Hand-over after the visit to the clinical laboratory group

They want a rechargeable electronic single-channel pipette for volumes up to 300 µl. Their staff fill tubes and plates all day, and the pipettes they have now are heavy and tire the thumb. We expect to sell 4,000 a year.

What they need:

- Draws 300 µl in one go, set in steps of 0.1 µl or finer. After dispensing, at least 40 µl of extra air clears the last drop. A full draw takes 5 s at most.
- Takes their standard 300 µl tips: 50 mm long, collar 6.8 mm outside, bore 5.2 mm at the mouth and narrowing 0.07 mm per mm. Tips seat 7 mm deep. Only the tip may touch the sample.
- Staff ram tips on from the rack: allow 50 N along the axis and 20 N sideways at the end that takes the tip.
- Used tips come off without being touched, for 20 N at most from the hand, and this must never start a dose. Anything that is pushed for it must survive 45 N.
- The key for drawing and dispensing clicks at 3 N or less.
- Held like a pen: at most 18 mm across where the fingers hold it, and nowhere wider; 32 mm deep with the display, and 230 mm long without a tip. At most 100 g.
- Seven hours' normal work on a charge, from any USB-C lead.
- Used at 5 to 40 °C. It gets dripped on and is wiped with 70% isopropanol. Everything near the sample must come apart by hand, without tools, for washing.

Price: they compare us with mid-range instruments, so parts and assembly should stay near 120 euros. If precision components threaten that, look for a cheaper way to the same accuracy.

How it is built, and who makes what, is open.

The designer's answer:

**Everything in one line**

The width limit settles the layout first. I need a motor, a metering cylinder and a cell. A small geared stepper is 8 mm across, and the cylinder with its seal comes to 11 mm. Side by side they make 19 mm before any wall, and the grip may be 18. Motor and 10.5 mm cell make 18.5, whichever way I turn them, and the motor belongs close above the cylinder, where the fingers hold. So tip, cylinder, screw, motor and cell stand in one line, and length becomes the scarce thing.

Length depends on the piston. In this stack the stroke counts three times: in the piston, in the hollow nut that swallows the screw, and in the nut's open travel. A 5.5 mm piston has 23.76 mm² and needs 12.63 mm for 300 µl, which brings the instrument to about 205 mm. A 4 mm piston would need 23.9 mm of stroke and make it 239 mm long, over the limit of 230. An 8 mm piston is short, but with the drive below each step would be 0.0997 µl, with nothing left under 0.1. I take 5.5 mm, with 13.5 mm of upward travel (321 µl) and 2 mm below zero for the blow-out (48 µl).

**Accuracy from a cheap screw**

The motor makes 20 steps a turn through 16:1, so 320 steps. A 4-40 screw advances 0.635 mm a turn, so a step is 1.98 µm, or 0.047 µl. A ground screw with a preloaded nut would have little backlash, but the price aim rules it out. I use a rolled stainless screw in a tapped brass nut, and a long spring pushes the nut upwards. The spring is 0.5 mm wire, 7 mm outside, with 18 coils, about 0.11 N/mm. It is 60 mm long when free and works between 13.5 and 29 mm, so it pushes with 5.1 down to 3.4 N. I estimate the seal's drag at 2.5 N at most, so nut and screw stay on one flank in both directions.

The worst torque comes when driving down against spring and seal: 7.6 N x 1.215 mm x 0.26 (slope and friction of the thread) = 2.4 mNm, against 6 rated. A small ball bearing between screw hub and motor nose takes the thrust and keeps it out of the gearbox. A magnet in the nut and a Hall switch give the zero position. The nut's square head slides in a channel of the chassis and cannot turn.

The piston seal is a greased 5.5 x 1 O-ring in a 7.25 mm gland: 0.875 mm of room, so 12% squeeze. The gland is 1.1 mm long, so the ring fills 82% of it and cannot shuttle with the piston, which would cost volume at each reversal. An acetal ring closes the gland.

**Getting the tip off**

At 7 mm depth the tip's bore is 4.71 mm. I make the cone 4.75 mm at its end, with the same taper, so the collar stretches by 0.04 mm and seals.

Could the motor eject the tip at the end of its travel? At the brief's 20 N, added to spring and seal, the screw would need 27.6 x 1.215 x 0.26 = 8.7 mNm. The motor has 6. So the thumb does it. A sliding barrel would be the simplest ejector, but staff hold the barrel while they ram tips on, and a light return spring would let it slide and push the tip off again. The barrel is therefore fixed, and a thin steel sleeve slides inside it, carrying a moulded nose. A 2.4 mm rod runs from the sleeve up past motor and cell to a sloping thumb head.

The head travels 4 mm. After 1 mm the nose meets the tip. The taper needs only 0.04 / 0.07 = 0.6 mm to come loose, so 3 mm is plenty. The head then lands on a fixed block. The round dosing button sits in its own ring behind the head and stays where it is, so the head cannot press it. A spring of 3.1 to 4.1 N lifts the ejector until a circlip on the rod meets ribs in the body.

**Materials and processes**

An aluminium barrel holds about 4.7 cm³ and weighs 13 g. In stainless steel it would weigh 38 g and take the instrument past 100 g. It is turned from tube, 15.5 mm outside, and anodised. Sleeve, cylinder, rod and piston stay steel, because their walls or diameters are small. All are turned; the rod is then age-hardened, and the piston hardened and ground.

At 4,000 a year, moulds pay for the shaped pieces. Body, cover, display housing, head, keys and nose are PEI, which takes isopropanol and is strong enough for the body's M14 x 0.75 spigot. This asks for draft, walls near 1 mm and rooms that open to one side. So the body opens at the back under a cover, and the display housing opens at the front under a smoked polycarbonate window. Chassis and tip cone are PPS with 40% glass, for stiffness; the cone's cavity has no parting line on the taper. The lead screw is headed and rolled, the nut turned from square bar, and the contacts formed from phosphor bronze strip.

I buy the motor, bearing, OLED with touch keys, switches, Hall switch, charging socket, O-rings, screws and a 10440 cell. The cell holds 3.7 V x 0.35 Ah = 1.3 Wh. A rib lets only its button reach the plus contact, so a reversed cell stays dead.

**Putting it together, and taking it apart**

Nut and spring go into the chassis from the side, then screw, bearing and motor from above. The chassis hooks onto the body's spigot. The display housing is screwed on from inside the cell bay, and key, board and window follow from the front. Head and rod slide in from above and get their circlip; then come top board, button, contacts, cell and cover. Last come piston, cylinder, cone, and the barrel with its sleeve. The barrel locks the spigot's hooks. Barrel, cone and cylinder unscrew by hand for washing.

**Against the brief**

- Volume: met, 300 µl in 12.63 of 13.5 mm. Step: met, 0.047 µl. Extra air: met, 48 µl.
- Full draw in 5 s: to be tested. I aim at 4 s, or 1,590 steps a second. I estimate that the motor keeps 3.6 mNm there, and 2.9 on a nearly flat cell. Drawing needs less than the 2.4 of the way down, where the margin is thin.
- Tip fit: met on sizes. Only the tip reaches the sample.
- 50 N and 20 N on the cone: met by calculation for a single push. The side load acts 45 mm below the chassis's M9 stud: 900 Nmm / 34.5 mm³ = 26 MPa, and about as much in the open channel just above; the PPS breaks near 180. What the thread's notch and years of ramming leave of that is to be worked out, then tested. The cylinder's seal groove sees 380 / 5.9 = 65 MPa, in steel that yields near 240; the 50 N add at most 50 / 9.4 = 5 MPa. Barrel and body spigot, further up, see less than 20 MPa, and PEI, the weaker of the two, takes about 105.
- Ejecting at 20 N: missed as drawn for a tip rammed on hard, otherwise to be tested. I expect a peak near 14 N for a tip put on with 12 N. One rammed on with 50 N can slide 1 mm deeper, up to the nose; its collar then stretches by 0.11 mm, and the same estimate gives about 30 N, a miss. The cone must get a shoulder that stops tips at 7 mm; its room inside the nose is to be worked out. No dose on ejecting: missed as drawn. The head clears the button, but the button's front edge stands about 1 mm above the head, where a thumb laid too far back could press it. A switch must sense the head leaving its top stop, and the key must start a dose only on release, if the head stayed up throughout; this takes room in the top and is then to be tested. The 45 N push: loaded along its axis, the rod would buckle at 146 N even if nothing guided it. But the thumb pushes 9.4 mm ahead of it, which can bend its upper end: 423 Nmm / 1.36 mm³ is about 310 MPa, and annealed 303 stainless yields near 240. The rod is therefore age-hardened 17-4 PH, which yields above 1,000 MPa but costs more to turn. Rod, head, block and the hooks that hold the drive when a tip sticks are to be tested.
- Dosing click at 3 N: about 2.5 N, from 0.9 N of spring and a 1.6 N switch; to be tested. Pressing on until the rim lands takes about 6 N.
- Size: met, 15.5 mm across the grip, 16 wide at the ring, 28.4 deep and 205.3 long. Mass: met, 87 g.
- Seven hours: 1.3 Wh at an estimated 0.15 W gives 8.6 hours; to be tested. The USB-C socket sits in the back, soldered under the top board. Most of the boards' other small parts are not drawn; charging from every kind of lead is to be tested.
- 5 to 40 °C: to be tested. Drips and wiping: to be tested. Raised collars, sealed cable ducts and a lip on the cover turn drips away, but the gaps round the side key and the charging socket have no seal. Both must get one before release. It must not be dipped, and the anodised barrel does not take bleach.
- Dismantling by hand: met for barrel, cone and cylinder, missed for the ejector. Its sleeve, spring and bonded nose come off with the barrel and are washed inside it. The nose must snap into the sleeve instead, so that all three come apart. It must go back on last, with the barrel in place and the rod holding the sleeve down, because no finger reaches that far into the barrel; the snap's hold against the spring and its room beside the cylinder are to be worked out.
- 120 euros: not costed; parts, assembly and moulds still need quotes. The rolled screw with its spring, the bought motor and the moulded housings serve it. That the cheap screw doses as accurately as precision components isn't shown; doses must be weighed to find out.

I accept two things for the sake of room: the leads are soldered, and the window is bonded. A broken display means a new display housing, complete.

The model below still shows the ejector without the switch at its head and without the snap-in nose, the cone without its shoulder, and the side key and charging socket without seals. All of these hold up the release.

design.py (build123d, millimetres) builds the pieces and their assembly, and ends with product, the parts list, where each made piece names the folder of its shop programs. Its other words: bodies: what moves as one, the first standing still; joins: how the copies of a body hold; joints: a tree, each at 0 in the pose drawn; holds_by: the pair that keeps a setting, or hand, or load; loose: taken away before the rest moves; stops: copies that meet at the end of a range; couples: gears, screws, belts and cables; followers: pushed along until they touch; springs: their two ends; cables: drawn only; order: each copy with the way it comes from, and how far; show: about six seconds of the product at work; stands: false if it is held, hung or bolted down; pushed: stays until it is moved on; yearly: how many are made in a year; spec: the ratings, loads, sizes and flows of such a product. Part 1 of 2:

FILE: design.py
"""Pen-shaped electronic pipette, 300 µl, held upright with its tip down."""

from math import acos, atan2, cos, hypot, pi, radians, sin, tan

from build123d import *


DRAFT = 0.6
LEAN = tan(radians(DRAFT))
UP = (Align.CENTER, Align.CENTER, Align.MIN)

# Tip and cone: standard faces "tip 200" and "tip cone 200", which 300 µl tips share
TIP_L = 50
TIP_BORE, TIP_COLLAR, TIP_COLLAR_L, TIP_RIBS, TIP_SEAT = 5.2, 6.8, 8, 15, 7
CONE_D, CONE_TAPER, TAPER_L = 4.75, 0.07, 10
CONE_Z, CONE_L, CONE_HUB = TIP_L - TIP_SEAT, 19, 7.3

# Barrel and nose
R = 7.75
NOSE_Z, BARREL_Z, FOOT = TIP_L + 1, 65, 158
NOSE_R, WAIST_R, SHOULDER_L, NOSE_GAP, EDGE_BREAK = 4.4, 6.65, 9.5, 0.2, 0.2
PANEL_Y, PANEL_ENDS, SEAM_W, SEAM_DEPTH = 4.2, (71.5, 80.5), 0.4, 0.08  # the seams of two side panels, engraved
MOUTH, MOUTH_L, BARREL_BORE, BARREL_THREAD, FINE, THREAD_L = 11.3, 4.5, 13.2, 14, 0.75, 6.5
SPIGOT_L, KEY_STEP, KEY_FACE, TONGUE_X, TONGUE_W, CATCH, CATCH_PLAY, HOOK = 12, 2, -2.65, 5.3, 5, 24.5, 0.15, 0.6

# Metering unit
PISTON_D, PISTON_L, PISTON_THREAD, PISTON_STUD, CHAMBER_D, AIR_BORE = 5.5, 19.5, 4, 4, 5.8, 2
STROKE, BLOW_OUT, PITCH = 13.5, 2, 0.5
CONE_THREAD, CONE_PITCH, STUD_L, GROOVE_D, GROOVE_W, CONE_MOUTH = 5, 0.8, 6.5, 4, 1.6, 5.6
CYLINDER_Z, CYLINDER_L, CHAMBER_FLOOR = CONE_Z + CONE_L - STUD_L, 32.5, STUD_L + 1
CYLINDER_D, GLAND_WALL, CYLINDER_NECK, NECK_L = 11, 9.4, 7.4, 22.5
GLAND_D, GLAND_Z, GLAND_L = 7.25, 25, 1.1  # the greased O-ring is squeezed 12% and fills 82%; it cannot shuttle with the piston
CHASSIS_THREAD, CHASSIS_STUD, RETAINER_D = 9, 4.5, 8.15
CHASSIS_SEAT = CYLINDER_Z + CYLINDER_L
RETAINER_Z = CYLINDER_Z + GLAND_Z + GLAND_L
RETAINER_T = CHASSIS_SEAT - CHASSIS_STUD - RETAINER_Z

# Ejector
EJECT, NOSE_SPIGOT, SLEEVE_D, SLEEVE_BORE, SKIRT_D, SKIRT_BORE, SKIRT_Z = 4, 5, 11.15, 10.2, 13.05, 11.4, 79.5
ROD_D, ROD_Y, ROD_BOSS, ROD_SEAT, ROD_BOSS_R, CHIMNEY = 2.4, -5.3, 75.8, 4.5, 2.3, 71.6
CIRCLIP_Z, CIRCLIP_D, CIRCLIP_T = 13.6, 1.5, 0.4
SLEEVE_Z, ROD_Z = BARREL_Z - NOSE_GAP, CHASSIS_SEAT + EJECT + 0.5
ROD_L, ROD_GROOVE = FOOT + ROD_BOSS + ROD_SEAT - ROD_Z, FOOT + CIRCLIP_Z - ROD_Z

# Drive; the chassis's heights count from its seat on the cylinder
CHASSIS_D, CHASSIS_L, CHANNEL_FLOOR, STEM_BORE = 13.05, FOOT - SPIGOT_L - CHASSIS_SEAT, 1.5, 6
NUT_W, NUT_L, NUT_HEAD, NUT_STEM, NUT_LEAD_IN, MAGNET_D, MAGNET_T = 7, 25, 5, 5.4, 1.2, 2, 1
SCREW_D, SCREW_PITCH, BLANK_D = 2.845, 0.635, 2.43  # 4-40 UNC, greased
SCREW_L, RUN_OUT, HUB_D, HUB_L, HUB_BOSS, SET_SCREW, SET_D = 20.5, 1, 4.9, 6, 2.8, 3.6, 1.6
BEARING_D, BEARING_W, MOTOR_BORE, SENSOR_Y, SENSOR_Z, LEAD_Y = 5, 2.5, 8.2, 4.8, 19, 5.2
MOTOR_D, MOTOR_L, MOTOR_THREAD, MOTOR_NOSE, SHAFT_D, SHAFT_FLAT, SHAFT_IN = 8, 26, 6, 3, 2, 0.7, 4
PISTON_Z = CYLINDER_Z + CHAMBER_FLOOR + 0.5 + BLOW_OUT
NUT_Z = PISTON_Z + PISTON_L
HUB_Z = NUT_Z + NUT_L + STROKE
BEARING_Z = HUB_Z + HUB_L
MOTOR_Z = BEARING_Z + BEARING_W + MOTOR_NOSE
SPRING_TOP, CHANNEL_TOP, MOTOR_FACE = NUT_Z + NUT_L - NUT_HEAD, BEARING_Z - CHASSIS_SEAT, MOTOR_Z - CHASSIS_SEAT
CHASSIS_GATE_X, CHASSIS_GATE_Z = 5.8, CHANNEL_TOP - 5

# Upper part: heights count from the body's foot, those of sloping faces at the front
SLOPE, FRONT, CLIP_BACK, SEAM_Y, TOP_Y = 18, -18.7, -12.1, -9.4, 1.6
CLIP_W, CLIP_BOTTOM, CLIP_CORNER, CHIN, BRIDGE = 13.5, 10.5, 5, 2, 58.5
BODY_TOP, HEAD_BOTTOM, HEAD_TOP, CROWN = 66, 72.8, 79.6, 90
FLARE, BULGE = (1.5, 14.5), (60.5, 63.5)
HEAD_R, RING_BORE, NECK_FLAT, BUTTON_R, BUTTON_Z, BUTTON_SLOPE = 8.05, 6.9, -1.9, 6.35, 88, 22
HEAD_BACK, HEAD_W = NECK_FLAT - 0.15, 15.2  # the head parts from the fixed ring here, so that it can slide
BLOCK_W, BLOCK_FRONT, BLOCK_BACK = 10.7, -17.45, -7.8
WINDOW_W, WINDOW_BOTTOM, WINDOW_TOP, WINDOW_T = 11.5, 20, 64.4, 1.1

# Inside the upper part
SOCKET_L, BAY_W, BAY_FLOOR, BAY_FRONT, CEILING, COVER_Y, HEAD_WALL = 4.5, 11.2, 5.6, -7.9, 70.5, 3, 1.3
COVER_ENDS, COVER_TAB_X, COVER_TAB = (BAY_FLOOR + 0.05, CEILING - 0.05), -4.5, (6.6, 8)
CELL_D, CELL_L, CELL_Y = 10.5, 44.8, 1.3
POST_W, POST_BACK, LOW_POST, HIGH_POST = 4.4, 5.3, (BAY_FLOOR - 0.5, 9.5), (59.5, 63)
CONTACT_T, CONTACT_L, CONTACT_JAW, CONTACT_R, CONTACT_GAP = 0.25, 6, 2.8, 0.5, POST_W - 0.15
PILOT, CLEAR, HEAD_ROOM, SCREW_SEAT = 1.4, 1.9, 3.5, 6.4
COVER_SCREWS, CLIP_SCREW_X, CLIP_SCREW_Z = (7.8, 61.2), 3.5, 65.3
WIRE_X, WIRE_Y, DUCT_X, DUCT_Z, DUCT_D, DUCT_GLAND = 3.1, -1.5, 3.5, 61.3, 2, 0.75
THERMISTOR, THERMISTOR_D = (4.73, -2.48, 50), 1.6
NECK_FLOOR, NECK_TOP, NECK_BORE, STEM_D, SPRING_SEAT, SPRING_PAD = 72, 77.2, 5.7, 3, 75, 85.4
LEG_X, LEG_W, LEG_ROOT, LEG_FACE, BARB, BARB_Z, PRESS, PAD_T = 3.85, 1.5, 82, NECK_FLAT + 1.4, 0.5, 74.5, 0.3, 1.5
PLAY, OVERTRAVEL = 0.25, 0.4  # a key's free travel before its switch; what the button's pad yields before the rim lands
BUTTON_TRAVEL = PLAY + PRESS + OVERTRAVEL
BUTTON_RIM, BUTTON_FACE = NECK_TOP + BUTTON_TRAVEL, Plane((0, TOP_Y, BUTTON_Z)).rotated((BUTTON_SLOPE, 0, 0))
BOARD_T, TOP_BOARD_Z, TOP_BOARD_W, TOP_BOARD_FRONT, USB_FACE = 0.8, 66.6, 12.2, -3.2, 7.9
USB_Z, SWITCH_H = TOP_BOARD_Z - 1.65, 2.5
STEM_END = TOP_BOARD_Z + BOARD_T + SWITCH_H + PLAY + PAD_T
TRAY_W, TRAY_FLOOR, TRAY_ENDS, BOARD_W, BOARD_L, BOARD_Z = 10.4, CLIP_BACK - 1, (21.3, 62.5), 10.1, 37, 43.8
ROOT_R = 0.65  # half the display housing's wall
DISPLAY_W, DISPLAY_L, DISPLAY_T, DISPLAY_Z, RAIL_W = 8, 34, 1.2, 38.6, 1.05
DISPLAY_Y = FRONT + WINDOW_T + DISPLAY_T
BOARD_Y = DISPLAY_Y + 0.25
KEY_Z, KEY_L, KEY_W, KEY_H, KEY_FLANGE, KEY_PRESS = 51.5, 6, 1.6, 2.5, 1, 0.2
KEY_X, KEY_Y = -TRAY_W / 2, (BOARD_Y + BOARD_T + TRAY_FLOOR) / 2
MENU_SWITCH_X = KEY_X + KEY_FLANGE + PLAY + 2.15
CELL_Z = HIGH_POST[0] - CONTACT_T - CELL_L

# Rows of lands for the leads: distance from the board's origin, and places across
LANDS = {
    "Top board": (17.4, (-3.5, -2.1, -0.7, 0.7, 2.1, 3.5)),
    "Motor": (15.9, (-3.5, -2.1, -0.7, 0.7)),
    "Cell": (15.9, (2.1, 3.5)),
    "Home sensor": (14.4, (-1.4, 0, 1.4)),
    "Display": (13, (-2.8, -1.4, 0, 1.4, 2.8)),
    "Main board": (2.1, (-5, -3.8, -2.6, 2.6, 3.8, 5)),
    "Thermistor": (1.6, (-0.55, 0.55)),
}

# Springs: wire, outside diameter, active coils, free length, fitted length
SPRINGS = {
    "Ejector spring": (0.65, 12.75, 3.5, 22.5, SKIRT_Z - BARREL_Z - MOUTH_L),
    "Piston spring": (0.5, 7, 18, 60, SPRING_TOP - CHASSIS_SEAT - CHANNEL_FLOOR),
    "Button spring": (0.35, 4.2, 10, 14, SPRING_PAD - SPRING_SEAT),
    "Cell spring": (0.35, 3.5, 3, 6.6, CELL_Z - LOW_POST[1] - CONTACT_T),
}


def turned(*profile):
    """A solid of revolution about Z through (radius, height) points."""
    with BuildPart() as solid:
        with BuildSketch(Plane.XZ):
            Polygon(*profile, align=None)
        revolve(axis=Axis.Z)
    return solid.part


def across(*profile, width=30):
    """A prism along X through (y, z) points."""
    with BuildPart() as solid:
        with BuildSketch(Plane.YZ):
            Polygon(*profile, align=None)
        extrude(amount=width / 2, both=True)
    return solid.part


def drafted(plane, centre, width, height, start, end, radius=0, draft=DRAFT):
    """A rectangle of that size at start, growing by the draft until end, both along the plane's normal."""
    grow = abs(end - start) * tan(radians(draft))
    with BuildPart() as solid:
        for level, more in ((start, 0), (end, grow)):
            with BuildSketch(plane.offset(level)), Locations(centre):
                size = (width + 2 * more, height + 2 * more)
                RectangleRounded(*size, radius + more) if radius else Rectangle(*size)
        loft(ruled=True)
    return solid.part


def along_y(width, heights, start, end, x=0, radius=0, draft=DRAFT):
    """A drafted pocket or rib from y = start to y = end."""
    return drafted(Plane.XZ, (x, sum(heights) / 2), width, heights[1] - heights[0], -start, -end, radius, draft)


def pin_y(diameter, z, start, end, x=0):
    """A cylinder from y = start to y = end."""
    return Solid.make_cylinder(diameter / 2, end - start, Plane((x, start, z), z_dir=(0, 1, 0)))


def slope(height):
    """The sloping plane that has this height at the front."""
    return Plane((0, FRONT, height), x_dir=(1, 0, 0), z_dir=(0, -sin(radians(SLOPE)), cos(radians(SLOPE))))


def on_slope(height, y):
    return y, height + (y - FRONT) * tan(radians(SLOPE))


def plan(radius, centre, half, front):
    """A round back whose straight flanks run to a flat front."""
    angle = atan2(front - centre, half) + acos(radius / hypot(half, centre - front))
    x, y = radius * cos(angle), centre + radius * sin(angle)
    with BuildSketch() as outline:
        with BuildLine():
            Polyline((-x, y), (-half, front), (half, front), (x, y))
            ThreePointArc((x, y), (0, centre + radius), (-x, y))
        make_face()
    return outline.sketch


def hull(wall=0):
    """The outside of body and cover, or what lies a wall inside it."""
    half = CLIP_W / 2 + (SEAM_Y - FRONT) * LEAN
    with BuildPart() as solid:
        for z, radius, centre in ((0, R, 0), (BULGE[0], R, 0), (BULGE[1], R, TOP_Y), (NECK_FLOOR, R, TOP_Y), (CROWN, HEAD_R, TOP_Y)):
            with BuildSketch(Plane.XY.offset(z)):
                add(plan(radius - wall, centre, half - wall, SEAM_Y + wall))
        loft(ruled=True)
    return solid.part


def flare(wall=0):
    """The blend from the barrel into the rib behind the clip, or what lies a wall inside it."""
    inner, outer = R - wall, 11.6 - wall
    with BuildPart() as solid:
        with BuildSketch(Plane.XZ):
            with BuildLine():
                TangentArc((inner, FLARE[0]), (outer, FLARE[1]), tangent=(0, 1))
                Polyline((outer, FLARE[1]), (outer, CROWN), (0, CROWN), (0, 0), (inner, 0), (inner, FLARE[0]))
            make_face()
        revolve(axis=Axis.Z)
    return solid.part


def layer(low, high, start, end):
    """What lies between two sloping planes, from y = start to y = end."""
    return across(on_slope(low, start), on_slope(low, end), on_slope(high, end), on_slope(high, start))


def neck(radius, flat, start, end, draft):
    """A drafted D, its flat to the front."""
    with BuildPart() as solid:
        with Locations((0, TOP_Y, start)):
            Cone(radius, radius + (end - start) * tan(radians(draft)), end - start, align=UP)
        add(across((flat, start), (flat - (end - start) * tan(radians(draft)), end), (15, end), (15, start)), mode=Mode.INTERSECT)
    return solid.part


def cell_bay():
    """The room for cell and top board, and the opening that the cover fills."""
    half, back = BAY_W / 2, 12
    with BuildPart() as room:
        with BuildSketch() as section:
            flank = half - (COVER_Y - BAY_FRONT) * LEAN
            Polygon((-flank, BAY_FRONT), (flank, BAY_FRONT), (half, COVER_Y), (10, COVER_Y), (10, back), (-10, back), (-10, COVER_Y), (-half, COVER_Y), align=None)
            fillet(section.vertices().group_by(Axis.Y)[0], 4)
        extrude(amount=HEAD_TOP)
        floor = [(y, BAY_FLOOR - (y - COVER_Y) * LEAN) for y in (FRONT, back)]
        ceiling = [(y, CEILING + (y - COVER_Y) * LEAN) for y in (back, 0)]
        add(across(*floor, *ceiling, on_slope(BODY_TOP - 1.5, FRONT)), mode=Mode.INTERSECT)
        add(along_y(20, (0, FLARE[1] + 1), -3, FRONT, draft=0) - flare(1.25), mode=Mode.SUBTRACT)
        add(along_y(TOP_BOARD_W + 0.2, (TOP_BOARD_Z - 0.05, TOP_BOARD_Z + BOARD_T + 0.1), TOP_BOARD_FRONT, COVER_Y + 1))
        for side in (-1, 1):  # seats for the clip's screws
            add(pin_y(HEAD_ROOM, CLIP_SCREW_Z, BAY_FRONT, -4, x=CLIP_SCREW_X * side))
    return room.part


def spigot():
    """The threaded spigot for the barrel, stepped to key the chassis, and two hooks, which the barrel locks"""
    thread, pilot, end = BARREL_THREAD / 2, BARREL_BORE / 2 - 0.05, -CATCH - 2
    with BuildPart() as solid:
        add(turned((0, 0), (thread, 0), (thread, 0.45 - THREAD_L), (pilot, -THREAD_L), (pilot, end), (0, end)))
        with BuildPart(mode=Mode.SUBTRACT):
            add(across((-9, end), (9, end), (9, -SPIGOT_L), (KEY_FACE, -SPIGOT_L), (KEY_FACE, KEY_STEP - SPIGOT_L), (-9, KEY_STEP - SPIGOT_L)))
            for side in (-1, 1):
                with BuildSketch(Plane.XZ):
                    hook = ((TONGUE_X, -SPIGOT_L), (TONGUE_X, -CATCH), (TONGUE_X - HOOK, -CATCH), (TONGUE_X - HOOK, -CATCH - 0.5), (TONGUE_X + 0.2, end), (R, end), (R, -SPIGOT_L))
                    Polygon(*[(side * x, z) for x, z in hook], align=None)
                extrude(amount=TONGUE_W / 2, both=True, mode=Mode.SUBTRACT)
    return solid.part


def make_body():
    with BuildPart() as body:
        add(hull())
        add(flare(), mode=Mode.INTERSECT)
        split(bisect_by=slope(HEAD_TOP), keep=Keep.BOTTOM)
        add(across(on_slope(BODY_TOP, FRONT), on_slope(BODY_TOP, NECK_FLAT), (NECK_FLAT + 0.15, CROWN), (FRONT, CROWN)), mode=Mode.SUBTRACT)
        for height in (BODY_TOP, HEAD_BOTTOM):  # the seams of the band under the ring
            add(layer(height - 0.1, height + 0.15, NECK_FLAT - 0.2, 12) - hull(0.05), mode=Mode.SUBTRACT)
        with Locations((0, ROD_Y, CHIMNEY - 2.4)):  # keeps spills out of the rod's hole
            Cone(ROD_BOSS_R + 0.15, ROD_BOSS_R + 0.1, 2.4, align=UP)
        add(spigot())
        with BuildPart(mode=Mode.SUBTRACT):
            add(cell_bay())
            for heights in (LOW_POST, HIGH_POST):  # posts for the contacts and the cover's screws, which also guide the rod
                add(along_y(POST_W, heights, POST_BACK, SEAM_Y, radius=CONTACT_R + 0.1), mode=Mode.SUBTRACT)
            # a rib that only the cell's button reaches past, so that a reversed cell makes no contact
            add(along_y(3.2, (HIGH_POST[0] - CONTACT_T - 0.6, HIGH_POST[0] + 0.5), CELL_Y - CONTACT_L / 2 - 0.3, SEAM_Y), mode=Mode.SUBTRACT)
            for side in (-1, 1):  # ribs that carry the cell, keep the leads off the rod and stop its circlip
                add(along_y(1.1, (CIRCLIP_Z + CIRCLIP_T + 0.03, HIGH_POST[0] + 1), CELL_Y - 5.07, SEAM_Y, x=1.95 * side), mode=Mode.SUBTRACT)
        for side in (-1, 1):
            add(pin_y(CLEAR, CLIP_SCREW_Z, SEAM_Y, BAY_FRONT, x=CLIP_SCREW_X * side), mode=Mode.SUBTRACT)
            add(pin_y(DUCT_D, DUCT_Z, SEAM_Y, -6, x=DUCT_X * side), mode=Mode.SUBTRACT)
        for z in COVER_SCREWS:
            add(pin_y(PILOT, z, -0.3, POST_BACK), mode=Mode.SUBTRACT)
        add([socket_core(), top_core(), *drains()], mode=Mode.SUBTRACT)
    return body.part


def socket_core():
    """The room for the motor and the sensor's leads, with the holes for rod and leads"""
    bore, depth = MOTOR_BORE / 2 + 0.05, SOCKET_L + SPIGOT_L + 1
    with BuildPart() as core:
        with Locations((0, 0, SOCKET_L - depth)):
            Cone(bore + depth * LEAN, bore, depth, align=UP)
        add(drafted(Plane.XY, (0, bore), 1.6, 1.2, SOCKET_L, SOCKET_L - depth, 0.4))
        add(drafted(Plane.XY, (0, ROD_Y - 0.5), ROD_D + 0.4, 5, -0.05, SOCKET_L - depth))
        with Locations((0, ROD_Y, -1)):
            Cone(ROD_D / 2 + 0.17, ROD_D / 2 + 0.06, LOW_POST[1] + 1.5, align=UP)
        for side in (-1, 1):
            add(drafted(Plane.XY, (WIRE_X * side, WIRE_Y + 0.9), 1.5, 2.6, BAY_FLOOR + 0.5, SOCKET_L - 1, 0.7))
    return core.part


def top_core():
    """The ring's bore, the neck's cup round the raised hole for the button's stem, and the rod's hole"""
    with BuildPart() as core:
        with Locations((0, TOP_Y, HEAD_TOP)):
            Cone(RING_BORE - 0.05, RING_BORE - 0.05 + 12 * LEAN, 12, align=UP)
        split(bisect_by=slope(NECK_TOP), keep=Keep.TOP)
        add(neck(NECK_BORE, NECK_FLAT + 1.3, NECK_FLOOR, CROWN, DRAFT))
        with Locations((0, TOP_Y, NECK_FLOOR)):
            Cone(2.85, 2.8, SPRING_SEAT - NECK_FLOOR, align=UP, mode=Mode.SUBTRACT)
        with Locations((0, TOP_Y, CEILING - 0.3)):
            Cone(STEM_D / 2 + 0.14, STEM_D / 2 + 0.2, 5.5, align=UP)
        with Locations((0, ROD_Y, HIGH_POST[0] - 1.5)):
            Cylinder(ROD_D / 2 + 0.1, CROWN - HIGH_POST[0], align=UP)
    return core.part


def drains():
    """Two windows in the neck's flat: they drain its cup and catch the button's barbs"""
    return [along_y(LEG_W + 0.4, (NECK_FLOOR, BARB_Z), NECK_FLAT + 1.4, NECK_FLAT - 0.1, x=LEG_X * side, draft=0) for side in (-1, 1)]


def make_back_cover():
    with BuildPart() as cover:
        add(hull())
        add(along_y(20, COVER_ENDS, COVER_Y, 12, draft=-DRAFT), mode=Mode.INTERSECT)
        with BuildPart(mode=Mode.SUBTRACT):
            add(hull(1.05))
            with Locations((0, TOP_Y, TOP_BOARD_Z - 0.2)):  # room round the top board
                Cylinder(R - 0.85, BOARD_T + 0.4, align=UP)
            add(across((USB_FACE - 1.05, BULGE[0]), (12, BULGE[0]), (12, CROWN), (USB_FACE - 1.05, CROWN)), mode=Mode.SUBTRACT)
            add(along_y(20, (CEILING - 1.1, CROWN), COVER_Y + 1.3, 12), mode=Mode.SUBTRACT)  # a lip under the ceiling
            add(along_y(4, COVER_TAB, COVER_Y, 12, x=COVER_TAB_X - 1.3), mode=Mode.SUBTRACT)  # a tab for the gate, clear of the body
            for heights in ((COVER_ENDS[0] - 1, COVER_SCREWS[0] + 2.9), (HIGH_POST[0] - 0.55, COVER_SCREWS[1] + 2.9)):  # clear of any cell's shoulder
                add(along_y(HEAD_ROOM + 2.2, heights, POST_BACK, 10, radius=1), mode=Mode.SUBTRACT)
        add(across((USB_FACE, BRIDGE), (12, BRIDGE), (12, USB_Z + 5), (USB_FACE, USB_Z + 3.4)), mode=Mode.SUBTRACT)
        add(along_y(9.3, (USB_Z - 1.8, USB_Z + 1.8), COVER_Y, 12, radius=0.5), mode=Mode.SUBTRACT)  # USB-C receptacle, 8.94 x 3.26
        add(along_y(HEAD_ROOM, (COVER_SCREWS[1], USB_Z), SCREW_SEAT, 12, draft=0), mode=Mode.SUBTRACT)
        for z in COVER_SCREWS:
            add(pin_y(HEAD_ROOM, z, SCREW_SEAT, 12), mode=Mode.SUBTRACT)
            add(pin_y(CLEAR, z, COVER_Y, 12), mode=Mode.SUBTRACT)
    return cover.part


def tray_core():
    """The window's rebate and the tray for display and board"""
    width, ledge, rib, low = TRAY_W - 0.1, BOARD_Y + BOARD_T, BOARD_Y + 0.3, BOARD_Z - BOARD_L / 2
    with BuildPart() as core:
        for ends in ((TRAY_ENDS[0], low - 1.1), (low - 0.1, TRAY_ENDS[1])):  # a rib between them stops the board
            add(along_y(width, ends, TRAY_FLOOR, FRONT, radius=ROOT_R + 0.05))
        fillet(core.edges().group_by(Axis.Y)[-1], ROOT_R)
        add(along_y(width + 2 * (TRAY_FLOOR - rib) * LEAN, (low - 2, low + 1), rib, FRONT))
        add(along_y(2, (KEY_Z - KEY_L / 2 - 1, KEY_Z + KEY_L / 2 + 1), TRAY_FLOOR, FRONT, x=1 - width / 2))  # seat for the key's flange
        add(along_y(WINDOW_W + 0.1, (WINDOW_BOTTOM - 0.05, WINDOW_TOP + 0.05), FRONT + WINDOW_T, FRONT - 1, radius=1.05))
        for x in (-TRAY_W / 2, TRAY_W / 2):
            for z in (low + 0.5, BOARD_Z, low + BOARD_L - 4.5):
                add(along_y(1.4, (z - 1.2, z + 1.2), ledge, CLIP_BACK, x=x), mode=Mode.SUBTRACT)
    return core.part


def clip_cores():
    """The hollows behind chin and block, and the pilot holes and sealed ducts in the bridge"""
    seam = on_slope(BODY_TOP, SEAM_Y)[1]
    cores = [
        along_y(CLIP_W - 2.8, (CLIP_BOTTOM + 1.4, TRAY_ENDS[0] - 1.3), FRONT + 2.6, SEAM_Y, radius=3.3),
        along_y(BLOCK_W - 2.4, (seam + 0.3, CROWN), BLOCK_FRONT + 1.3, 0) & layer(0, HEAD_TOP - 2 * HEAD_WALL - EJECT, FRONT, 0),
        along_y(2.6, (TRAY_ENDS[1] + 1.3, seam - 1.1), BLOCK_FRONT + 1.8, 0, radius=0.5),
    ]
    for side in (-1, 1):
        cores.append(pin_y(PILOT, CLIP_SCREW_Z, SEAM_Y - 5.1, 0, x=CLIP_SCREW_X * side))
        cores.append(pin_y(DUCT_D, DUCT_Z, TRAY_FLOOR - ROOT_R, 0, x=DUCT_X * side) + pin_y(DUCT_D + 2.4, DUCT_Z, SEAM_Y - DUCT_GLAND, 0, x=DUCT_X * side))
    return cores


def key_hole():
    return drafted(Plane.YZ, (KEY_Y, KEY_Z), KEY_W + 0.2, KEY_L + 0.2, -TRAY_W / 2 + 0.2, -12, 0.7)


def make_display_housing():
    with BuildPart() as housing:
        with BuildSketch(Plane.XZ.offset(-FRONT)) as face:
            with Locations((0, CLIP_BOTTOM)):
                Rectangle(CLIP_W, HEAD_TOP, align=(Align.CENTER, Align.MIN))
            fillet(face.vertices().group_by(Axis.Y)[0], CLIP_CORNER)
        extrude(amount=FRONT - SEAM_Y, taper=-DRAFT)
        with BuildSketch(Plane.YZ):
            with BuildLine():
                chin = (FRONT + CHIN, CLIP_BOTTOM - 0.5)
                TangentArc((FRONT, WINDOW_BOTTOM - 0.5), chin, tangent=(0, -1))
                Polyline(chin, (CLIP_BACK, chin[1]), (CLIP_BACK, BRIDGE - 3.5))
                TangentArc((CLIP_BACK, BRIDGE - 3.5), (SEAM_Y, BRIDGE), tangent=(0, 1))
                Polyline((SEAM_Y, BRIDGE), on_slope(BODY_TOP, SEAM_Y), (FRONT, BODY_TOP), (FRONT, WINDOW_BOTTOM - 0.5))
            make_face()
        extrude(amount=CLIP_W, both=True, mode=Mode.INTERSECT)
        fillet([e for f in housing.faces() if f.normal_at().Y < -0.9 for e in f.edges() if abs(e.center().Z - WINDOW_BOTTOM + 0.5) > 0.01], 0.4)
        with BuildPart() as block:  # the head slides down over this block like a cap, and lands on it
            add(along_y(BLOCK_W, (BODY_TOP, CROWN), BLOCK_FRONT, BLOCK_BACK))
            fillet(block.edges().group_by(Axis.Y)[0].sort_by(Axis.X)[::3], 0.4)
            add(layer(BODY_TOP - 1, HEAD_TOP - HEAD_WALL - EJECT, FRONT, 0), mode=Mode.INTERSECT)
            add(layer(0, BODY_TOP + 0.4, SEAM_Y, 0), mode=Mode.SUBTRACT)
            add(across(on_slope(BODY_TOP, FRONT), on_slope(BODY_TOP, BLOCK_FRONT + 0.6), (BLOCK_FRONT + 0.6, BODY_TOP + 1.1), (FRONT, BODY_TOP + 1.15)), mode=Mode.SUBTRACT)  # groove at its foot
        add([tray_core(), *clip_cores(), key_hole()], mode=Mode.SUBTRACT)
    return housing.part


def make_window():
    middle = (sum(TRAY_ENDS) - WINDOW_BOTTOM - WINDOW_TOP) / 2
    with BuildPart() as window:
        with BuildSketch():
            RectangleRounded(WINDOW_W - 0.1, WINDOW_TOP - WINDOW_BOTTOM - 0.1, 1)
        extrude(amount=WINDOW_T)
        with BuildSketch():  # two rails lap the tray's walls for the bond and hold the board on its ledges
            with Locations((0, middle)), GridLocations(TRAY_W - 0.15 - RAIL_W, 0, 2, 1):
                RectangleRounded(RAIL_W, TRAY_ENDS[1] - TRAY_ENDS[0] - 0.3, 0.35)
        extrude(amount=FRONT + WINDOW_T - BOARD_Y)
    return window.part


def head_room():
    """The hollow of the head, which takes the block"""
    front, start = BLOCK_FRONT - 0.3, HEAD_BOTTOM - 1
    with BuildPart() as room:
        add(drafted(Plane.XY, (0, (front - 4) / 2), BLOCK_W + 0.8, -4 - front, start, CROWN, 0.4, -DRAFT))
        split(bisect_by=slope(HEAD_TOP - HEAD_WALL), keep=Keep.BOTTOM)
        with Locations((0, TOP_Y, start)):
            Cone(RING_BORE + 1.1, RING_BORE + 1.1 + 18 * LEAN, 18, align=UP, mode=Mode.SUBTRACT)
        with Locations((0, ROD_Y, ROD_BOSS)):
            Cone(ROD_BOSS_R - 0.05, ROD_BOSS_R - 0.05 + 12 * LEAN, 12, align=UP, mode=Mode.SUBTRACT)
    return room.part


def make_eject_head():
    half = CLIP_W / 2 + 0.15
    with BuildPart() as head:
        with BuildSketch(Plane.XY.offset(HEAD_BOTTOM)) as outline:
            with BuildLine():
                Polyline((0, FRONT - 0.1), (half, FRONT - 0.1), (half, SEAM_Y))
                TangentArc((half, SEAM_Y), (HEAD_W / 2, HEAD_BACK), tangent=(0, 1))
                Line((HEAD_W / 2, HEAD_BACK), (0, HEAD_BACK))
                mirror(about=Plane.YZ)
            make_face()
            fillet(outline.vertices().group_by(Axis.Y)[0].filter_by(lambda v: abs(v.X) > 1), 0.8)
        extrude(amount=14, taper=DRAFT)
        split(bisect_by=slope(HEAD_TOP), keep=Keep.BOTTOM)
        fillet([e for e in head.faces().sort_by(Axis.Z)[-1].edges() if e.center().Y < HEAD_BACK - 1], 0.5)
        split(bisect_by=slope(HEAD_BOTTOM), keep=Keep.TOP)
        with Locations((0, TOP_Y, ROD_BOSS)):
            Cone(RING_BORE - 0.1, RING_BORE - 0.1 + 16 * LEAN, 16, align=UP, mode=Mode.SUBTRACT)
        with BuildPart():  # boss for the rod
            with Locations((0, ROD_Y, ROD_BOSS)):
                Cone(ROD_BOSS_R - 0.02, ROD_BOSS_R - 0.02 - 8 * LEAN, 8, align=UP)
            split(bisect_by=slope(NECK_TOP - 0.15), keep=Keep.BOTTOM)
        add(head_room(), mode=Mode.SUBTRACT)
        with Locations((0, ROD_Y, ROD_BOSS)):
            Cylinder(ROD_D / 2 + 0.04, ROD_SEAT, align=UP, mode=Mode.SUBTRACT)
    return head.part


def make_button():
    rim, root, face = BUTTON_RIM, LEG_ROOT, LEG_FACE
    with BuildPart() as button:
        with Locations((0, TOP_Y, HEAD_TOP)):
            Cone(BUTTON_R + 0.05, BUTTON_R + 0.05 - 12 * LEAN, 12, align=UP)
        split(bisect_by=BUTTON_FACE, keep=Keep.BOTTOM)
        fillet(button.faces().sort_by(Axis.Z)[-1].edges(), 0.4)
        split(bisect_by=slope(rim), keep=Keep.TOP)
        # Guide cheeks, snap legs, stem and spring pad
        between = drafted(Plane.XY, (0, TOP_Y), 2 * LEG_X - LEG_W - 0.4, 20, CROWN, root - 1)
        with BuildPart():
            add(neck(NECK_BORE - 0.05, face, root, 88, DRAFT))
            add(between, mode=Mode.SUBTRACT)
            split(bisect_by=slope(rim + 0.5), keep=Keep.BOTTOM)
        with BuildPart(mode=Mode.SUBTRACT):
            add(between)
            with Locations((0, TOP_Y, root - 1)):
                Cone(BUTTON_R - 1.1, BUTTON_R - 1.1 - 9 * LEAN, 9, align=UP, mode=Mode.INTERSECT)
            split(bisect_by=BUTTON_FACE.offset(-1.4), keep=Keep.BOTTOM)
        for side in (-1, 1):
            with BuildPart():
                add(drafted(Plane.XY, (side * LEG_X, 0), LEG_W - 0.1, 4, BARB_Z - 1.4, root + 0.5))
                tip, back = face - 0.1 - BARB, face + 1
                add(across((face, root + 0.5), (face, BARB_Z), (tip, BARB_Z), (tip, BARB_Z - 0.3), (face + 0.1, BARB_Z - 1.4), (back, BARB_Z - 1.4), (back + 0.1, root + 0.5)), mode=Mode.INTERSECT)
        with BuildPart():
            with Locations((0, TOP_Y)):
                add(turned((0, STEM_END), (STEM_D / 2, STEM_END), (STEM_D / 2 + (SPRING_PAD - STEM_END) * LEAN, SPRING_PAD), (2.15, SPRING_PAD), (2.2, CROWN), (0, CROWN)))
            split(bisect_by=BUTTON_FACE.offset(-0.7), keep=Keep.BOTTOM)
    return button.part


def make_menu_key():
    with BuildPart() as key:
        with BuildSketch():
            RectangleRounded(KEY_L + 1.6, KEY_W + 0.5, 0.3)
        extrude(amount=-KEY_FLANGE)
        with BuildSketch():
            RectangleRounded(KEY_L, KEY_W, 0.6)
        extrude(amount=KEY_H)
        fillet(key.edges().group_by(Axis.Z)[-1], 0.3)
    return key.part


def make_rod():
    r, low, high = ROD_D / 2, ROD_GROOVE, ROD_GROOVE + CIRCLIP_T + 0.05
    return turned((0, 0), (r - 0.1, 0), (r, 0.1), (r, low), (CIRCLIP_D / 2, low), (CIRCLIP_D / 2, high), (r, high), (r, ROD_L - 0.1), (r - 0.1, ROD_L), (0, ROD_L))


def make_barrel():
    top, thread, bore = FOOT - BARREL_Z, BARREL_THREAD / 2, BARREL_BORE / 2
    with BuildPart() as barrel:
        with BuildSketch(Plane.XZ):
            with BuildLine():
                TangentArc((R, SHOULDER_L), (WAIST_R, 0), tangent=(0, -1))
                Polyline((WAIST_R, 0), (MOUTH / 2 + EDGE_BREAK, 0), (MOUTH / 2, EDGE_BREAK / tan(radians(30))), (MOUTH / 2, MOUTH_L), (bore, MOUTH_L), (bore, top - THREAD_L - 0.5),
                         (thread, top - THREAD_L - 0.5), (thread, top), (R, top), (R, SHOULDER_L))
            make_face()
        revolve(axis=Axis.Z)
        rims = barrel.edges().filter_by(GeomType.CIRCLE).group_by(Axis.Z)
        chamfer([rims[end].sort_by(SortBy.RADIUS)[-1] for end in (0, -1)], EDGE_BREAK)
        with BuildPart(mode=Mode.SUBTRACT):
            with BuildSketch(Plane.YZ):
                for start, end in ((-1, PANEL_ENDS[0]), (PANEL_ENDS[1], top + 1)):
                    with Locations((0, (start + end) / 2)):
                        Rectangle(2 * PANEL_Y + SEAM_W, end - start + SEAM_W)
                        Rectangle(2 * PANEL_Y - SEAM_W, end - start - SEAM_W, mode=Mode.SUBTRACT)
            extrude(amount=R + 1)
            Cylinder(R - SEAM_DEPTH, top + 2, align=UP, mode=Mode.SUBTRACT)
    return barrel.part


def make_sleeve():
    skirt, top = SKIRT_Z - SLEEVE_Z, ROD_Z - SLEEVE_Z
    return turned((SLEEVE_BORE / 2, 0), (SLEEVE_D / 2, 0), (SLEEVE_D / 2, skirt), (SKIRT_D / 2, skirt), (SKIRT_D / 2, top), (SKIRT_BORE / 2, top), (SKIRT_BORE / 2, skirt + 0.9), (SLEEVE_BORE / 2, skirt + 0.9))


def make_nose():
    top, seat, hole = SLEEVE_Z - NOSE_Z, SLEEVE_BORE / 2 - 0.04, CONE_D / 2 + 0.5
    with BuildPart() as nose:
        add(turned((hole, 0), (NOSE_R, 0), (WAIST_R - 0.05, top - 0.15), (WAIST_R - 0.15, top), (seat, top), (seat - 0.05, top + NOSE_SPIGOT), (3.95, top + NOSE_SPIGOT),
                   (3.8, 4), (3.3, 1.3), (hole, 1.3)))
        fillet(nose.edges().filter_by(GeomType.CIRCLE).group_by(Axis.Z)[0].sort_by(SortBy.RADIUS)[-1], 0.7)
    return nose.part


def make_tip_cone():
    r, thread, floor, mouth, seal = CONE_D / 2, CONE_THREAD / 2, CONE_L - STUD_L - 0.3, CONE_MOUTH / 2, CONE_L - GROOVE_W - 0.2
    return turned((AIR_BORE / 2 - 0.1, 0), (r - 0.2, 0), (r + 0.3 * CONE_TAPER / 2, 0.3), (r + TAPER_L * CONE_TAPER / 2, TAPER_L), (CONE_HUB / 2 - 0.15, floor - 0.3), (CONE_HUB / 2, CONE_L),
                  (mouth + 0.15, CONE_L), (mouth, CONE_L - 0.35), (mouth, seal), (thread, seal), (thread, floor), (AIR_BORE / 2 + 0.05, floor))


def make_cylinder():
    stud, thread, gland, groove = CONE_THREAD / 2, CHASSIS_THREAD / 2, GLAND_Z + GLAND_L, STUD_L - GROOVE_W
    core, run, neck_r, wall = thread - FINE / 2, CYLINDER_L - CHASSIS_STUD - 0.3, CYLINDER_NECK / 2, GLAND_WALL / 2
    return turned((AIR_BORE / 2, 0), (stud - 0.5, 0), (stud, 0.5), (stud, groove), (GROOVE_D / 2, groove), (GROOVE_D / 2, STUD_L), (neck_r, STUD_L), (neck_r, NECK_L), (wall, NECK_L + 1),
                  (wall, GLAND_Z + 0.4), (CYLINDER_D / 2, GLAND_Z + 0.7), (CYLINDER_D / 2, CYLINDER_L), (thread, CYLINDER_L), (thread, run), (core, run), (core, gland),
                  (GLAND_D / 2 + 0.15, gland), (GLAND_D / 2, gland - 0.3), (GLAND_D / 2, GLAND_Z), (CHAMBER_D / 2, GLAND_Z), (CHAMBER_D / 2, CHAMBER_FLOOR), (AIR_BORE / 2, CHAMBER_FLOOR))


def make_retainer():  # shuts the gland and leads the piston in
    bore = PISTON_D / 2 + 0.05
    return turned((bore, 0), (RETAINER_D / 2, 0), (RETAINER_D / 2, RETAINER_T), (bore + 0.7, RETAINER_T), (bore, RETAINER_T - 0.8))


def make_piston():
    r, stud, top = PISTON_D / 2, PISTON_THREAD / 2, PISTON_L + PISTON_STUD
    return turned((0, 0), (r - 0.35, 0), (r, 0.9), (r, PISTON_L), (stud - 0.35, PISTON_L), (stud - 0.35, PISTON_L + 1), (stud, PISTON_L + 1), (stud, top - 0.35), (stud - 0.35, top), (0, top))


def make_drive_nut():
    head, socket, bore, top = NUT_L - NUT_HEAD, PISTON_STUD + 0.5, (PISTON_THREAD - PITCH) / 2, NUT_L - NUT_LEAD_IN
    with BuildPart() as nut:
        with BuildSketch(Plane.XY.offset(head)):
            RectangleRounded(NUT_W, NUT_W, 0.4)
        extrude(amount=NUT_HEAD)
        Cylinder(NUT_STEM / 2, head, align=UP)
        add(turned((0, 0), (PISTON_THREAD / 2, 0), (PISTON_THREAD / 2, socket), (bore, socket), (bore, head - 0.5), (SCREW_D / 2, head - 0.5), (SCREW_D / 2, top), (bore, top), (bore, NUT_L), (0, NUT_L)), mode=Mode.SUBTRACT)
        add(pin_y(MAGNET_D + 0.1, NUT_L - NUT_HEAD / 2, NUT_W / 2 - MAGNET_T, NUT_W), mode=Mode.SUBTRACT)
    return nut.part


def make_lead_screw():
    r, hub, bore, boss = SCREW_D / 2, HUB_D / 2, HUB_L - SHAFT_IN - 0.7, HUB_L - 0.3
    with BuildPart() as screw:
        add(turned((0, -SCREW_L), (r - 0.35, -SCREW_L), (r, 0.35 - SCREW_L), (r, -RUN_OUT), (BLANK_D / 2, -RUN_OUT), (BLANK_D / 2, 0), (hub, 0), (hub, boss), (HUB_BOSS / 2, boss), (HUB_BOSS / 2, HUB_L),
                   (SHAFT_D / 2, HUB_L), (SHAFT_D / 2, bore), (0, bore - 0.55)))
        add(pin_y(SET_D, SET_SCREW, -hub, 0), mode=Mode.SUBTRACT)
    return screw.part


def motor_core():
    """The seats of thrust bearing and motor, and what lies above the chassis's stepped end"""
    seat, thread, bore, nose, step = BEARING_D / 2 + 0.02, MOTOR_THREAD / 2, MOTOR_BORE / 2, MOTOR_FACE - MOTOR_NOSE, CHASSIS_L + KEY_STEP - 0.2
    with BuildPart() as core:
        add(turned((0, CHANNEL_TOP - 0.5), (seat, CHANNEL_TOP - 0.5), (seat, nose - 0.3), (thread, nose - 0.3), (thread, MOTOR_FACE), (bore, MOTOR_FACE), (bore + 15 * LEAN, MOTOR_FACE + 15), (0, MOTOR_FACE + 15)))
        add(across((-30, step), (KEY_FACE - 0.1, step), (KEY_FACE - 0.1, CHASSIS_L), (30, CHASSIS_L), (30, 99), (-30, 99), width=60))
    return core.part


def nut_channel():
    """The guide for the nut's head, which lands on a ledge, and below it the room for the spring"""
    ledge, half = SPRING_TOP - BLOW_OUT - CHASSIS_SEAT, NUT_W / 2 + 0.1
    with BuildPart() as channel:
        add(along_y(2 * half, (ledge, CHANNEL_TOP), half + 0.1, -8))
        with BuildSketch(Plane.XY.offset(CHANNEL_FLOOR)):
            add(plan(half + 0.08, 0, half + 0.17, -8))
        extrude(amount=ledge - CHANNEL_FLOOR + 0.1)
    return channel.part


def make_chassis():
    r, stud, skirt, top, catch = CHASSIS_D / 2, CHASSIS_THREAD / 2, ROD_Z + 0.7 - CHASSIS_SEAT, CHASSIS_L + KEY_STEP, FOOT - CATCH - CHASSIS_SEAT + CATCH_PLAY
    with BuildPart() as chassis:
        add(turned((STEM_BORE / 2 + 0.07, -CHASSIS_STUD), (stud - 0.4, -CHASSIS_STUD), (stud, 0.4 - CHASSIS_STUD), (stud, 0), (CYLINDER_D / 2, 0), (CYLINDER_D / 2, skirt - 0.5), (r, skirt + 0.5),
                   (r, top), (0, top), (0, CHANNEL_FLOOR + 1), (STEM_BORE / 2, CHANNEL_FLOOR + 1)))
        add([motor_core(), nut_channel()], mode=Mode.SUBTRACT)
        for start, floor in ((-0.05, ROD_Y + ROD_D / 2 + 0.15), (MOTOR_FACE + 0.05, -3)):  # the rod's groove
            add(along_y(ROD_D + 0.35, (start, top + 1), floor, -8), mode=Mode.SUBTRACT)
        for x, y in ((x, y) for x in (-1, 1) for y in (-7, 7)):  # flats and notches for the body's hooks
            add(along_y(4, (catch - 2.4, top + 1), 0, y, x=x * (TONGUE_X + 1.9)), mode=Mode.SUBTRACT)
            add(along_y(4, (catch - 2.4, catch), 0, y, x=x * (TONGUE_X + 1.9 - HOOK)), mode=Mode.SUBTRACT)
        for y in (-7, 7):  # a flat sinks the gate clear of the barrel
            add(along_y(4, (CHASSIS_GATE_Z - 2, CHASSIS_GATE_Z + 2), 0, y, x=CHASSIS_GATE_X + 2), mode=Mode.SUBTRACT)
        add(along_y(4.3, (SENSOR_Z - 1.7, SENSOR_Z + 1.7), SENSOR_Y, 8), mode=Mode.SUBTRACT)  # Hall switch
        add(along_y(4, (SENSOR_Z, top), LEAD_Y, 8), mode=Mode.SUBTRACT)  # its legs and leads
        add(along_y(2, (CHASSIS_L - 2, top), 3, 8), mode=Mode.SUBTRACT)
    return chassis.part


def make_contact():
    half = CONTACT_GAP / 2
    with BuildPart() as contact:
        with BuildSketch(Plane.XZ):
            with Locations((0, -CONTACT_JAW)):
                RectangleRounded(2 * (half + CONTACT_T), 2 * (CONTACT_JAW + CONTACT_T), CONTACT_R + CONTACT_T)
                RectangleRounded(2 * half, 2 * CONTACT_JAW, CONTACT_R, mode=Mode.SUBTRACT)
            split(bisect_by=Plane.XZ.offset(CONTACT_JAW), keep=Keep.BOTTOM)
        extrude(amount=CONTACT_L / 2, both=True)
    return contact.part


def make_spring(name):
    wire, outer, _, _, fitted = SPRINGS[name]
    return make_ring(outer - 2 * wire, outer, fitted)


def make_main_board():
    with BuildPart() as board:
        with BuildSketch():
            RectangleRounded(BOARD_W, BOARD_L, 0.8)
        extrude(amount=BOARD_T)
    return board.part


def make_top_board():
    half, back = TOP_BOARD_W / 2, USB_FACE - 1.3
    with BuildPart() as board:
        with BuildSketch():
            Polygon((-half, TOP_BOARD_FRONT), (half, TOP_BOARD_FRONT), (half, 4.1), (5.2, 5.65), (4.3, back), (-4.3, back), (-5.2, 5.65), (-half, 4.1), align=None)
        extrude(amount=BOARD_T)
    return board.part




def make_tip():
    shoulder, collar, bore, outer = TIP_L - TIP_RIBS, TIP_L - TIP_COLLAR_L, TIP_BORE / 2, TIP_COLLAR / 2
    with BuildPart() as tip:
        add(turned((0.25, 0), (0.5, 0), (2.5, 26), (2.75, collar), (outer - 0.15, collar), (outer, TIP_L), (bore, TIP_L), (bore - TAPER_L * CONE_TAPER / 2, TIP_L - TAPER_L), (2.1, 26)))
        with BuildPart(mode=Mode.PRIVATE) as rib:
            with BuildSketch(Plane.XZ):
                Polygon((2.45, shoulder), (outer - 0.35, shoulder), (outer - 0.2, collar + 0.5), (2.45, collar + 0.5), align=None)
            extrude(amount=0.25, both=True)
        with PolarLocations(0, 6, start_angle=22):
            add(rib.part)
    return tip.part


def make_motor():
    r, bore, end = MOTOR_D / 2, SHAFT_D / 2 + 0.02, -MOTOR_NOSE
    return turned((bore, end + 0.3), (1.9, end + 0.3), (1.9, end), (MOTOR_THREAD / 2, end), (MOTOR_THREAD / 2, 0), (r, 0), (r, MOTOR_L), (0, MOTOR_L), (0, 3), (bore, 3))


def make_motor_shaft():
    end = BEARING_Z - SHAFT_IN - MOTOR_Z
    with BuildPart() as shaft:
        add(turned((0, end), (SHAFT_D / 2 - 0.2, end), (SHAFT_D / 2 - 0.005, end + 0.2), (SHAFT_D / 2 - 0.005, 3), (0, 3)))
        add(across((-2, end), (-SHAFT_FLAT, end), (-SHAFT_FLAT, end + SHAFT_IN - 0.5), (-2, end + SHAFT_IN - 0.5)), mode=Mode.SUBTRACT)
    return shaft.part


def make_ring(bore, outer, width):
    return turned((bore / 2, 0), (outer / 2, 0), (outer / 2, width), (bore / 2, width))


def make_circlip():
    return make_ring(CIRCLIP_D, 4, CIRCLIP_T) - Pos(0, -2) * make_block(1.3, 4, CIRCLIP_T)


def make_cell():
    r = CELL_D / 2
    return turned((0, 0), (r - 0.4, 0), (r, 0.4), (r, CELL_L - 1.6), (r - 0.4, CELL_L - 1.2), (1.85, CELL_L - 1.2), (1.85, CELL_L), (0, CELL_L))


def make_tapping_screw(length):
    return turned((0, -length), (0.15, -length), (0.85, 1.35 - length), (0.85, 0), (1.6, 0), (1.6, 0.8), (1.1, 1.4), (0, 1.4)) - Pos(0, 0, 1.4) * (Box(1.7, 0.4, 1.4) + Box(0.4, 1.7, 1.4))


def make_block(length, width, height):
    return Solid.make_box(length, width, height, Plane((-length / 2, -width / 2, 0)))


def make_switch(length, width, height, plunger, sunk):
    return make_block(length, width, height) - Pos(0, 0, height - sunk) * make_block(*[v + 0.06 for v in plunger], sunk)


def make_usb_socket():
    """The shell of a USB-C receptacle without its tongue, the mouth at y = 0"""
    with BuildPart() as socket:
        with BuildSketch(Plane.XZ):
            RectangleRounded(8.94, 2 * (TOP_BOARD_Z - USB_Z), 1.5)
        extrude(amount=7.35)
        with BuildSketch(Plane.XZ):
            RectangleRounded(8.34, 2.6, 1.2)
        extrude(amount=6.9, mode=Mode.SUBTRACT)
    return socket.part

if __name__ == "__main__":
    upper = Pos(0, 0, FOOT)
    facing_back, facing_front, facing_left = Rot(-90, 0, 0), Rot(90, 0, 0), Rot(0, -90, 0)
    screw, contact, duct_seal = make_tapping_screw(6), make_contact(), Torus(DUCT_D / 2 + 0.5, 0.5)
    side_switch = upper * Pos(MENU_SWITCH_X + 1.45, BOARD_Y + BOARD_T + 0.675, KEY_Z) * facing_left
    top_switch = upper * Pos(0, TOP_Y, TOP_BOARD_Z + BOARD_T)
    assembly = Compound(children=[
        upper * make_body(),  # Body-1
        upper * make_back_cover(),  # Back cover-1
        upper * make_display_housing(),  # Display housing-1
        upper * Pos(0, FRONT + WINDOW_T, (WINDOW_BOTTOM + WINDOW_TOP) / 2) * facing_front * make_window(),  # Window-1
        upper * Pos(0, DISPLAY_Y, DISPLAY_Z) * facing_front * make_block(DISPLAY_W, DISPLAY_L, DISPLAY_T),  # Display-1
        upper * Pos(0, BOARD_Y, BOARD_Z) * facing_back * make_main_board(),  # Main board-1
        upper * Pos(KEY_X, KEY_Y, KEY_Z) * facing_left * make_menu_key(),  # Menu key-1
        side_switch * make_switch(3.5, 1.35, 2.9, (1.7, 0.8), 1),  # Menu switch-1
        side_switch * Pos(0, 0, 1.9 + KEY_PRESS) * make_block(1.7, 0.8, 1.65 - KEY_PRESS),  # Menu switch plunger-1
        upper * Pos(0, 0, TOP_BOARD_Z) * make_top_board(),  # Top board-1
        top_switch * make_switch(3.5, 4.7, 1.8, (2, 1.6), 1),  # Pipetting switch-1
        top_switch * Pos(0, 0, 0.8 + PRESS) * make_block(2, 1.6, SWITCH_H - 0.8 - PRESS),  # Pipetting switch plunger-1
        upper * Pos(0, USB_FACE, USB_Z) * make_usb_socket(),  # USB socket-1
        upper * make_button(),  # Button-1
        upper * Pos(0, TOP_Y, STEM_END) * turned((0, -PAD_T), (STEM_D / 2 - 0.25, -PAD_T), (STEM_D / 2, 0), (0, 0)),  # Button pad-1
        upper * Pos(0, TOP_Y, SPRING_SEAT) * make_spring("Button spring"),  # Button spring-1
        upper * Pos(THERMISTOR) * Cylinder(THERMISTOR_D / 2, 3, align=UP),  # Thermistor-1
        upper * Pos(0, CELL_Y, CELL_Z) * make_cell(),  # Cell-1
        upper * Pos(0, CELL_Y, LOW_POST[1]) * contact,  # Contact-1
        upper * Pos(0, CELL_Y, HIGH_POST[0]) * Rot(0, 180, 0) * contact,  # Contact-2
        upper * Pos(0, CELL_Y, LOW_POST[1] + CONTACT_T) * make_spring("Cell spring"),  # Cell spring-1
        *[upper * Pos(0, SCREW_SEAT, z) * facing_back * screw for z in COVER_SCREWS],  # Body screw
        *[upper * Pos(x, BAY_FRONT, CLIP_SCREW_Z) * facing_back * screw for x in (-CLIP_SCREW_X, CLIP_SCREW_X)],  # Clip screw
        *[upper * Pos(x, SEAM_Y - DUCT_GLAND / 2, DUCT_Z) * facing_back * duct_seal for x in (-DUCT_X, DUCT_X)],  # Duct seal
        upper * make_eject_head(),  # Eject head-1
        Pos(0, ROD_Y, ROD_Z) * make_rod(),  # Ejector rod-1
        upper * Pos(0, ROD_Y, CIRCLIP_Z) * make_circlip(),  # Circlip-1
        Pos(0, 0, BARREL_Z) * make_barrel(),  # Barrel-1
        Pos(0, 0, BARREL_Z + MOUTH_L) * make_spring("Ejector spring"),  # Ejector spring-1
        Pos(0, 0, SLEEVE_Z) * make_sleeve(),  # Ejector sleeve-1
        Pos(0, 0, NOSE_Z) * make_nose(),  # Ejector nose-1
        Pos(0, 0, CHASSIS_SEAT) * make_chassis(),  # Chassis-1
        Pos(0, SENSOR_Y, CHASSIS_SEAT + SENSOR_Z) * facing_back * make_block(4, 3.1, 1.3),  # Home sensor-1
        Pos(0, 0, MOTOR_Z) * make_motor(),  # Motor-1
        Pos(0, 0, MOTOR_Z) * make_motor_shaft(),  # Motor shaft-1
        Pos(0, 0, BEARING_Z) * make_ring(3.06, BEARING_D, BEARING_W),  # Bearing outer ring-1
        Pos(0, 0, BEARING_Z) * make_ring(SHAFT_D, 3, BEARING_W),  # Bearing inner ring-1
        Pos(0, 0, HUB_Z) * make_lead_screw(),  # Lead screw-1
        Pos(0, -SHAFT_FLAT - 2, HUB_Z + SET_SCREW) * facing_front * turned((0, -2), (0.6, -2), (SET_D / 2, -1.8), (SET_D / 2, 0), (0.35, 0), (0.35, -0.8), (0, -0.8)),  # Set screw-1
        Pos(0, 0, NUT_Z) * make_drive_nut(),  # Drive nut-1
        Pos(0, NUT_W / 2 - MAGNET_T, NUT_Z + NUT_L - NUT_HEAD / 2) * facing_back * Cylinder(MAGNET_D / 2, MAGNET_T, align=UP),  # Magnet-1
        Pos(0, 0, CHASSIS_SEAT + CHANNEL_FLOOR) * make_spring("Piston spring"),  # Piston spring-1
        Pos(0, 0, PISTON_Z) * make_piston(),  # Piston-1
        Pos(0, 0, CYLINDER_Z) * make_cylinder(),  # Cylinder-1
        Pos(0, 0, CYLINDER_Z + GLAND_Z + 0.55) * Torus((PISTON_D + GLAND_D) / 4, 0.5),  # Piston seal-1
        Pos(0, 0, RETAINER_Z) * make_retainer(),  # Seal retainer-1
        Pos(0, 0, CYLINDER_Z + STUD_L - GROOVE_W / 2 - 0.1) * Torus((GROOVE_D + CONE_MOUTH) / 4, 0.5),  # Cone seal-1
        Pos(0, 0, CONE_Z) * make_tip_cone(),  # Tip cone-1
        Pos(0, 0, 0) * make_tip(),  # Tip-1
    ])


def made(name, material, finish, **more):
    return {name: {"folder": name.lower().replace(" ", "_"), "material": material, "finish": finish, **more}}


def thread(male, d, pitch, start, end):
    return {"male": male, "d": d, "pitch": pitch, "from": [0, 0, start], "to": [0, 0, end]}
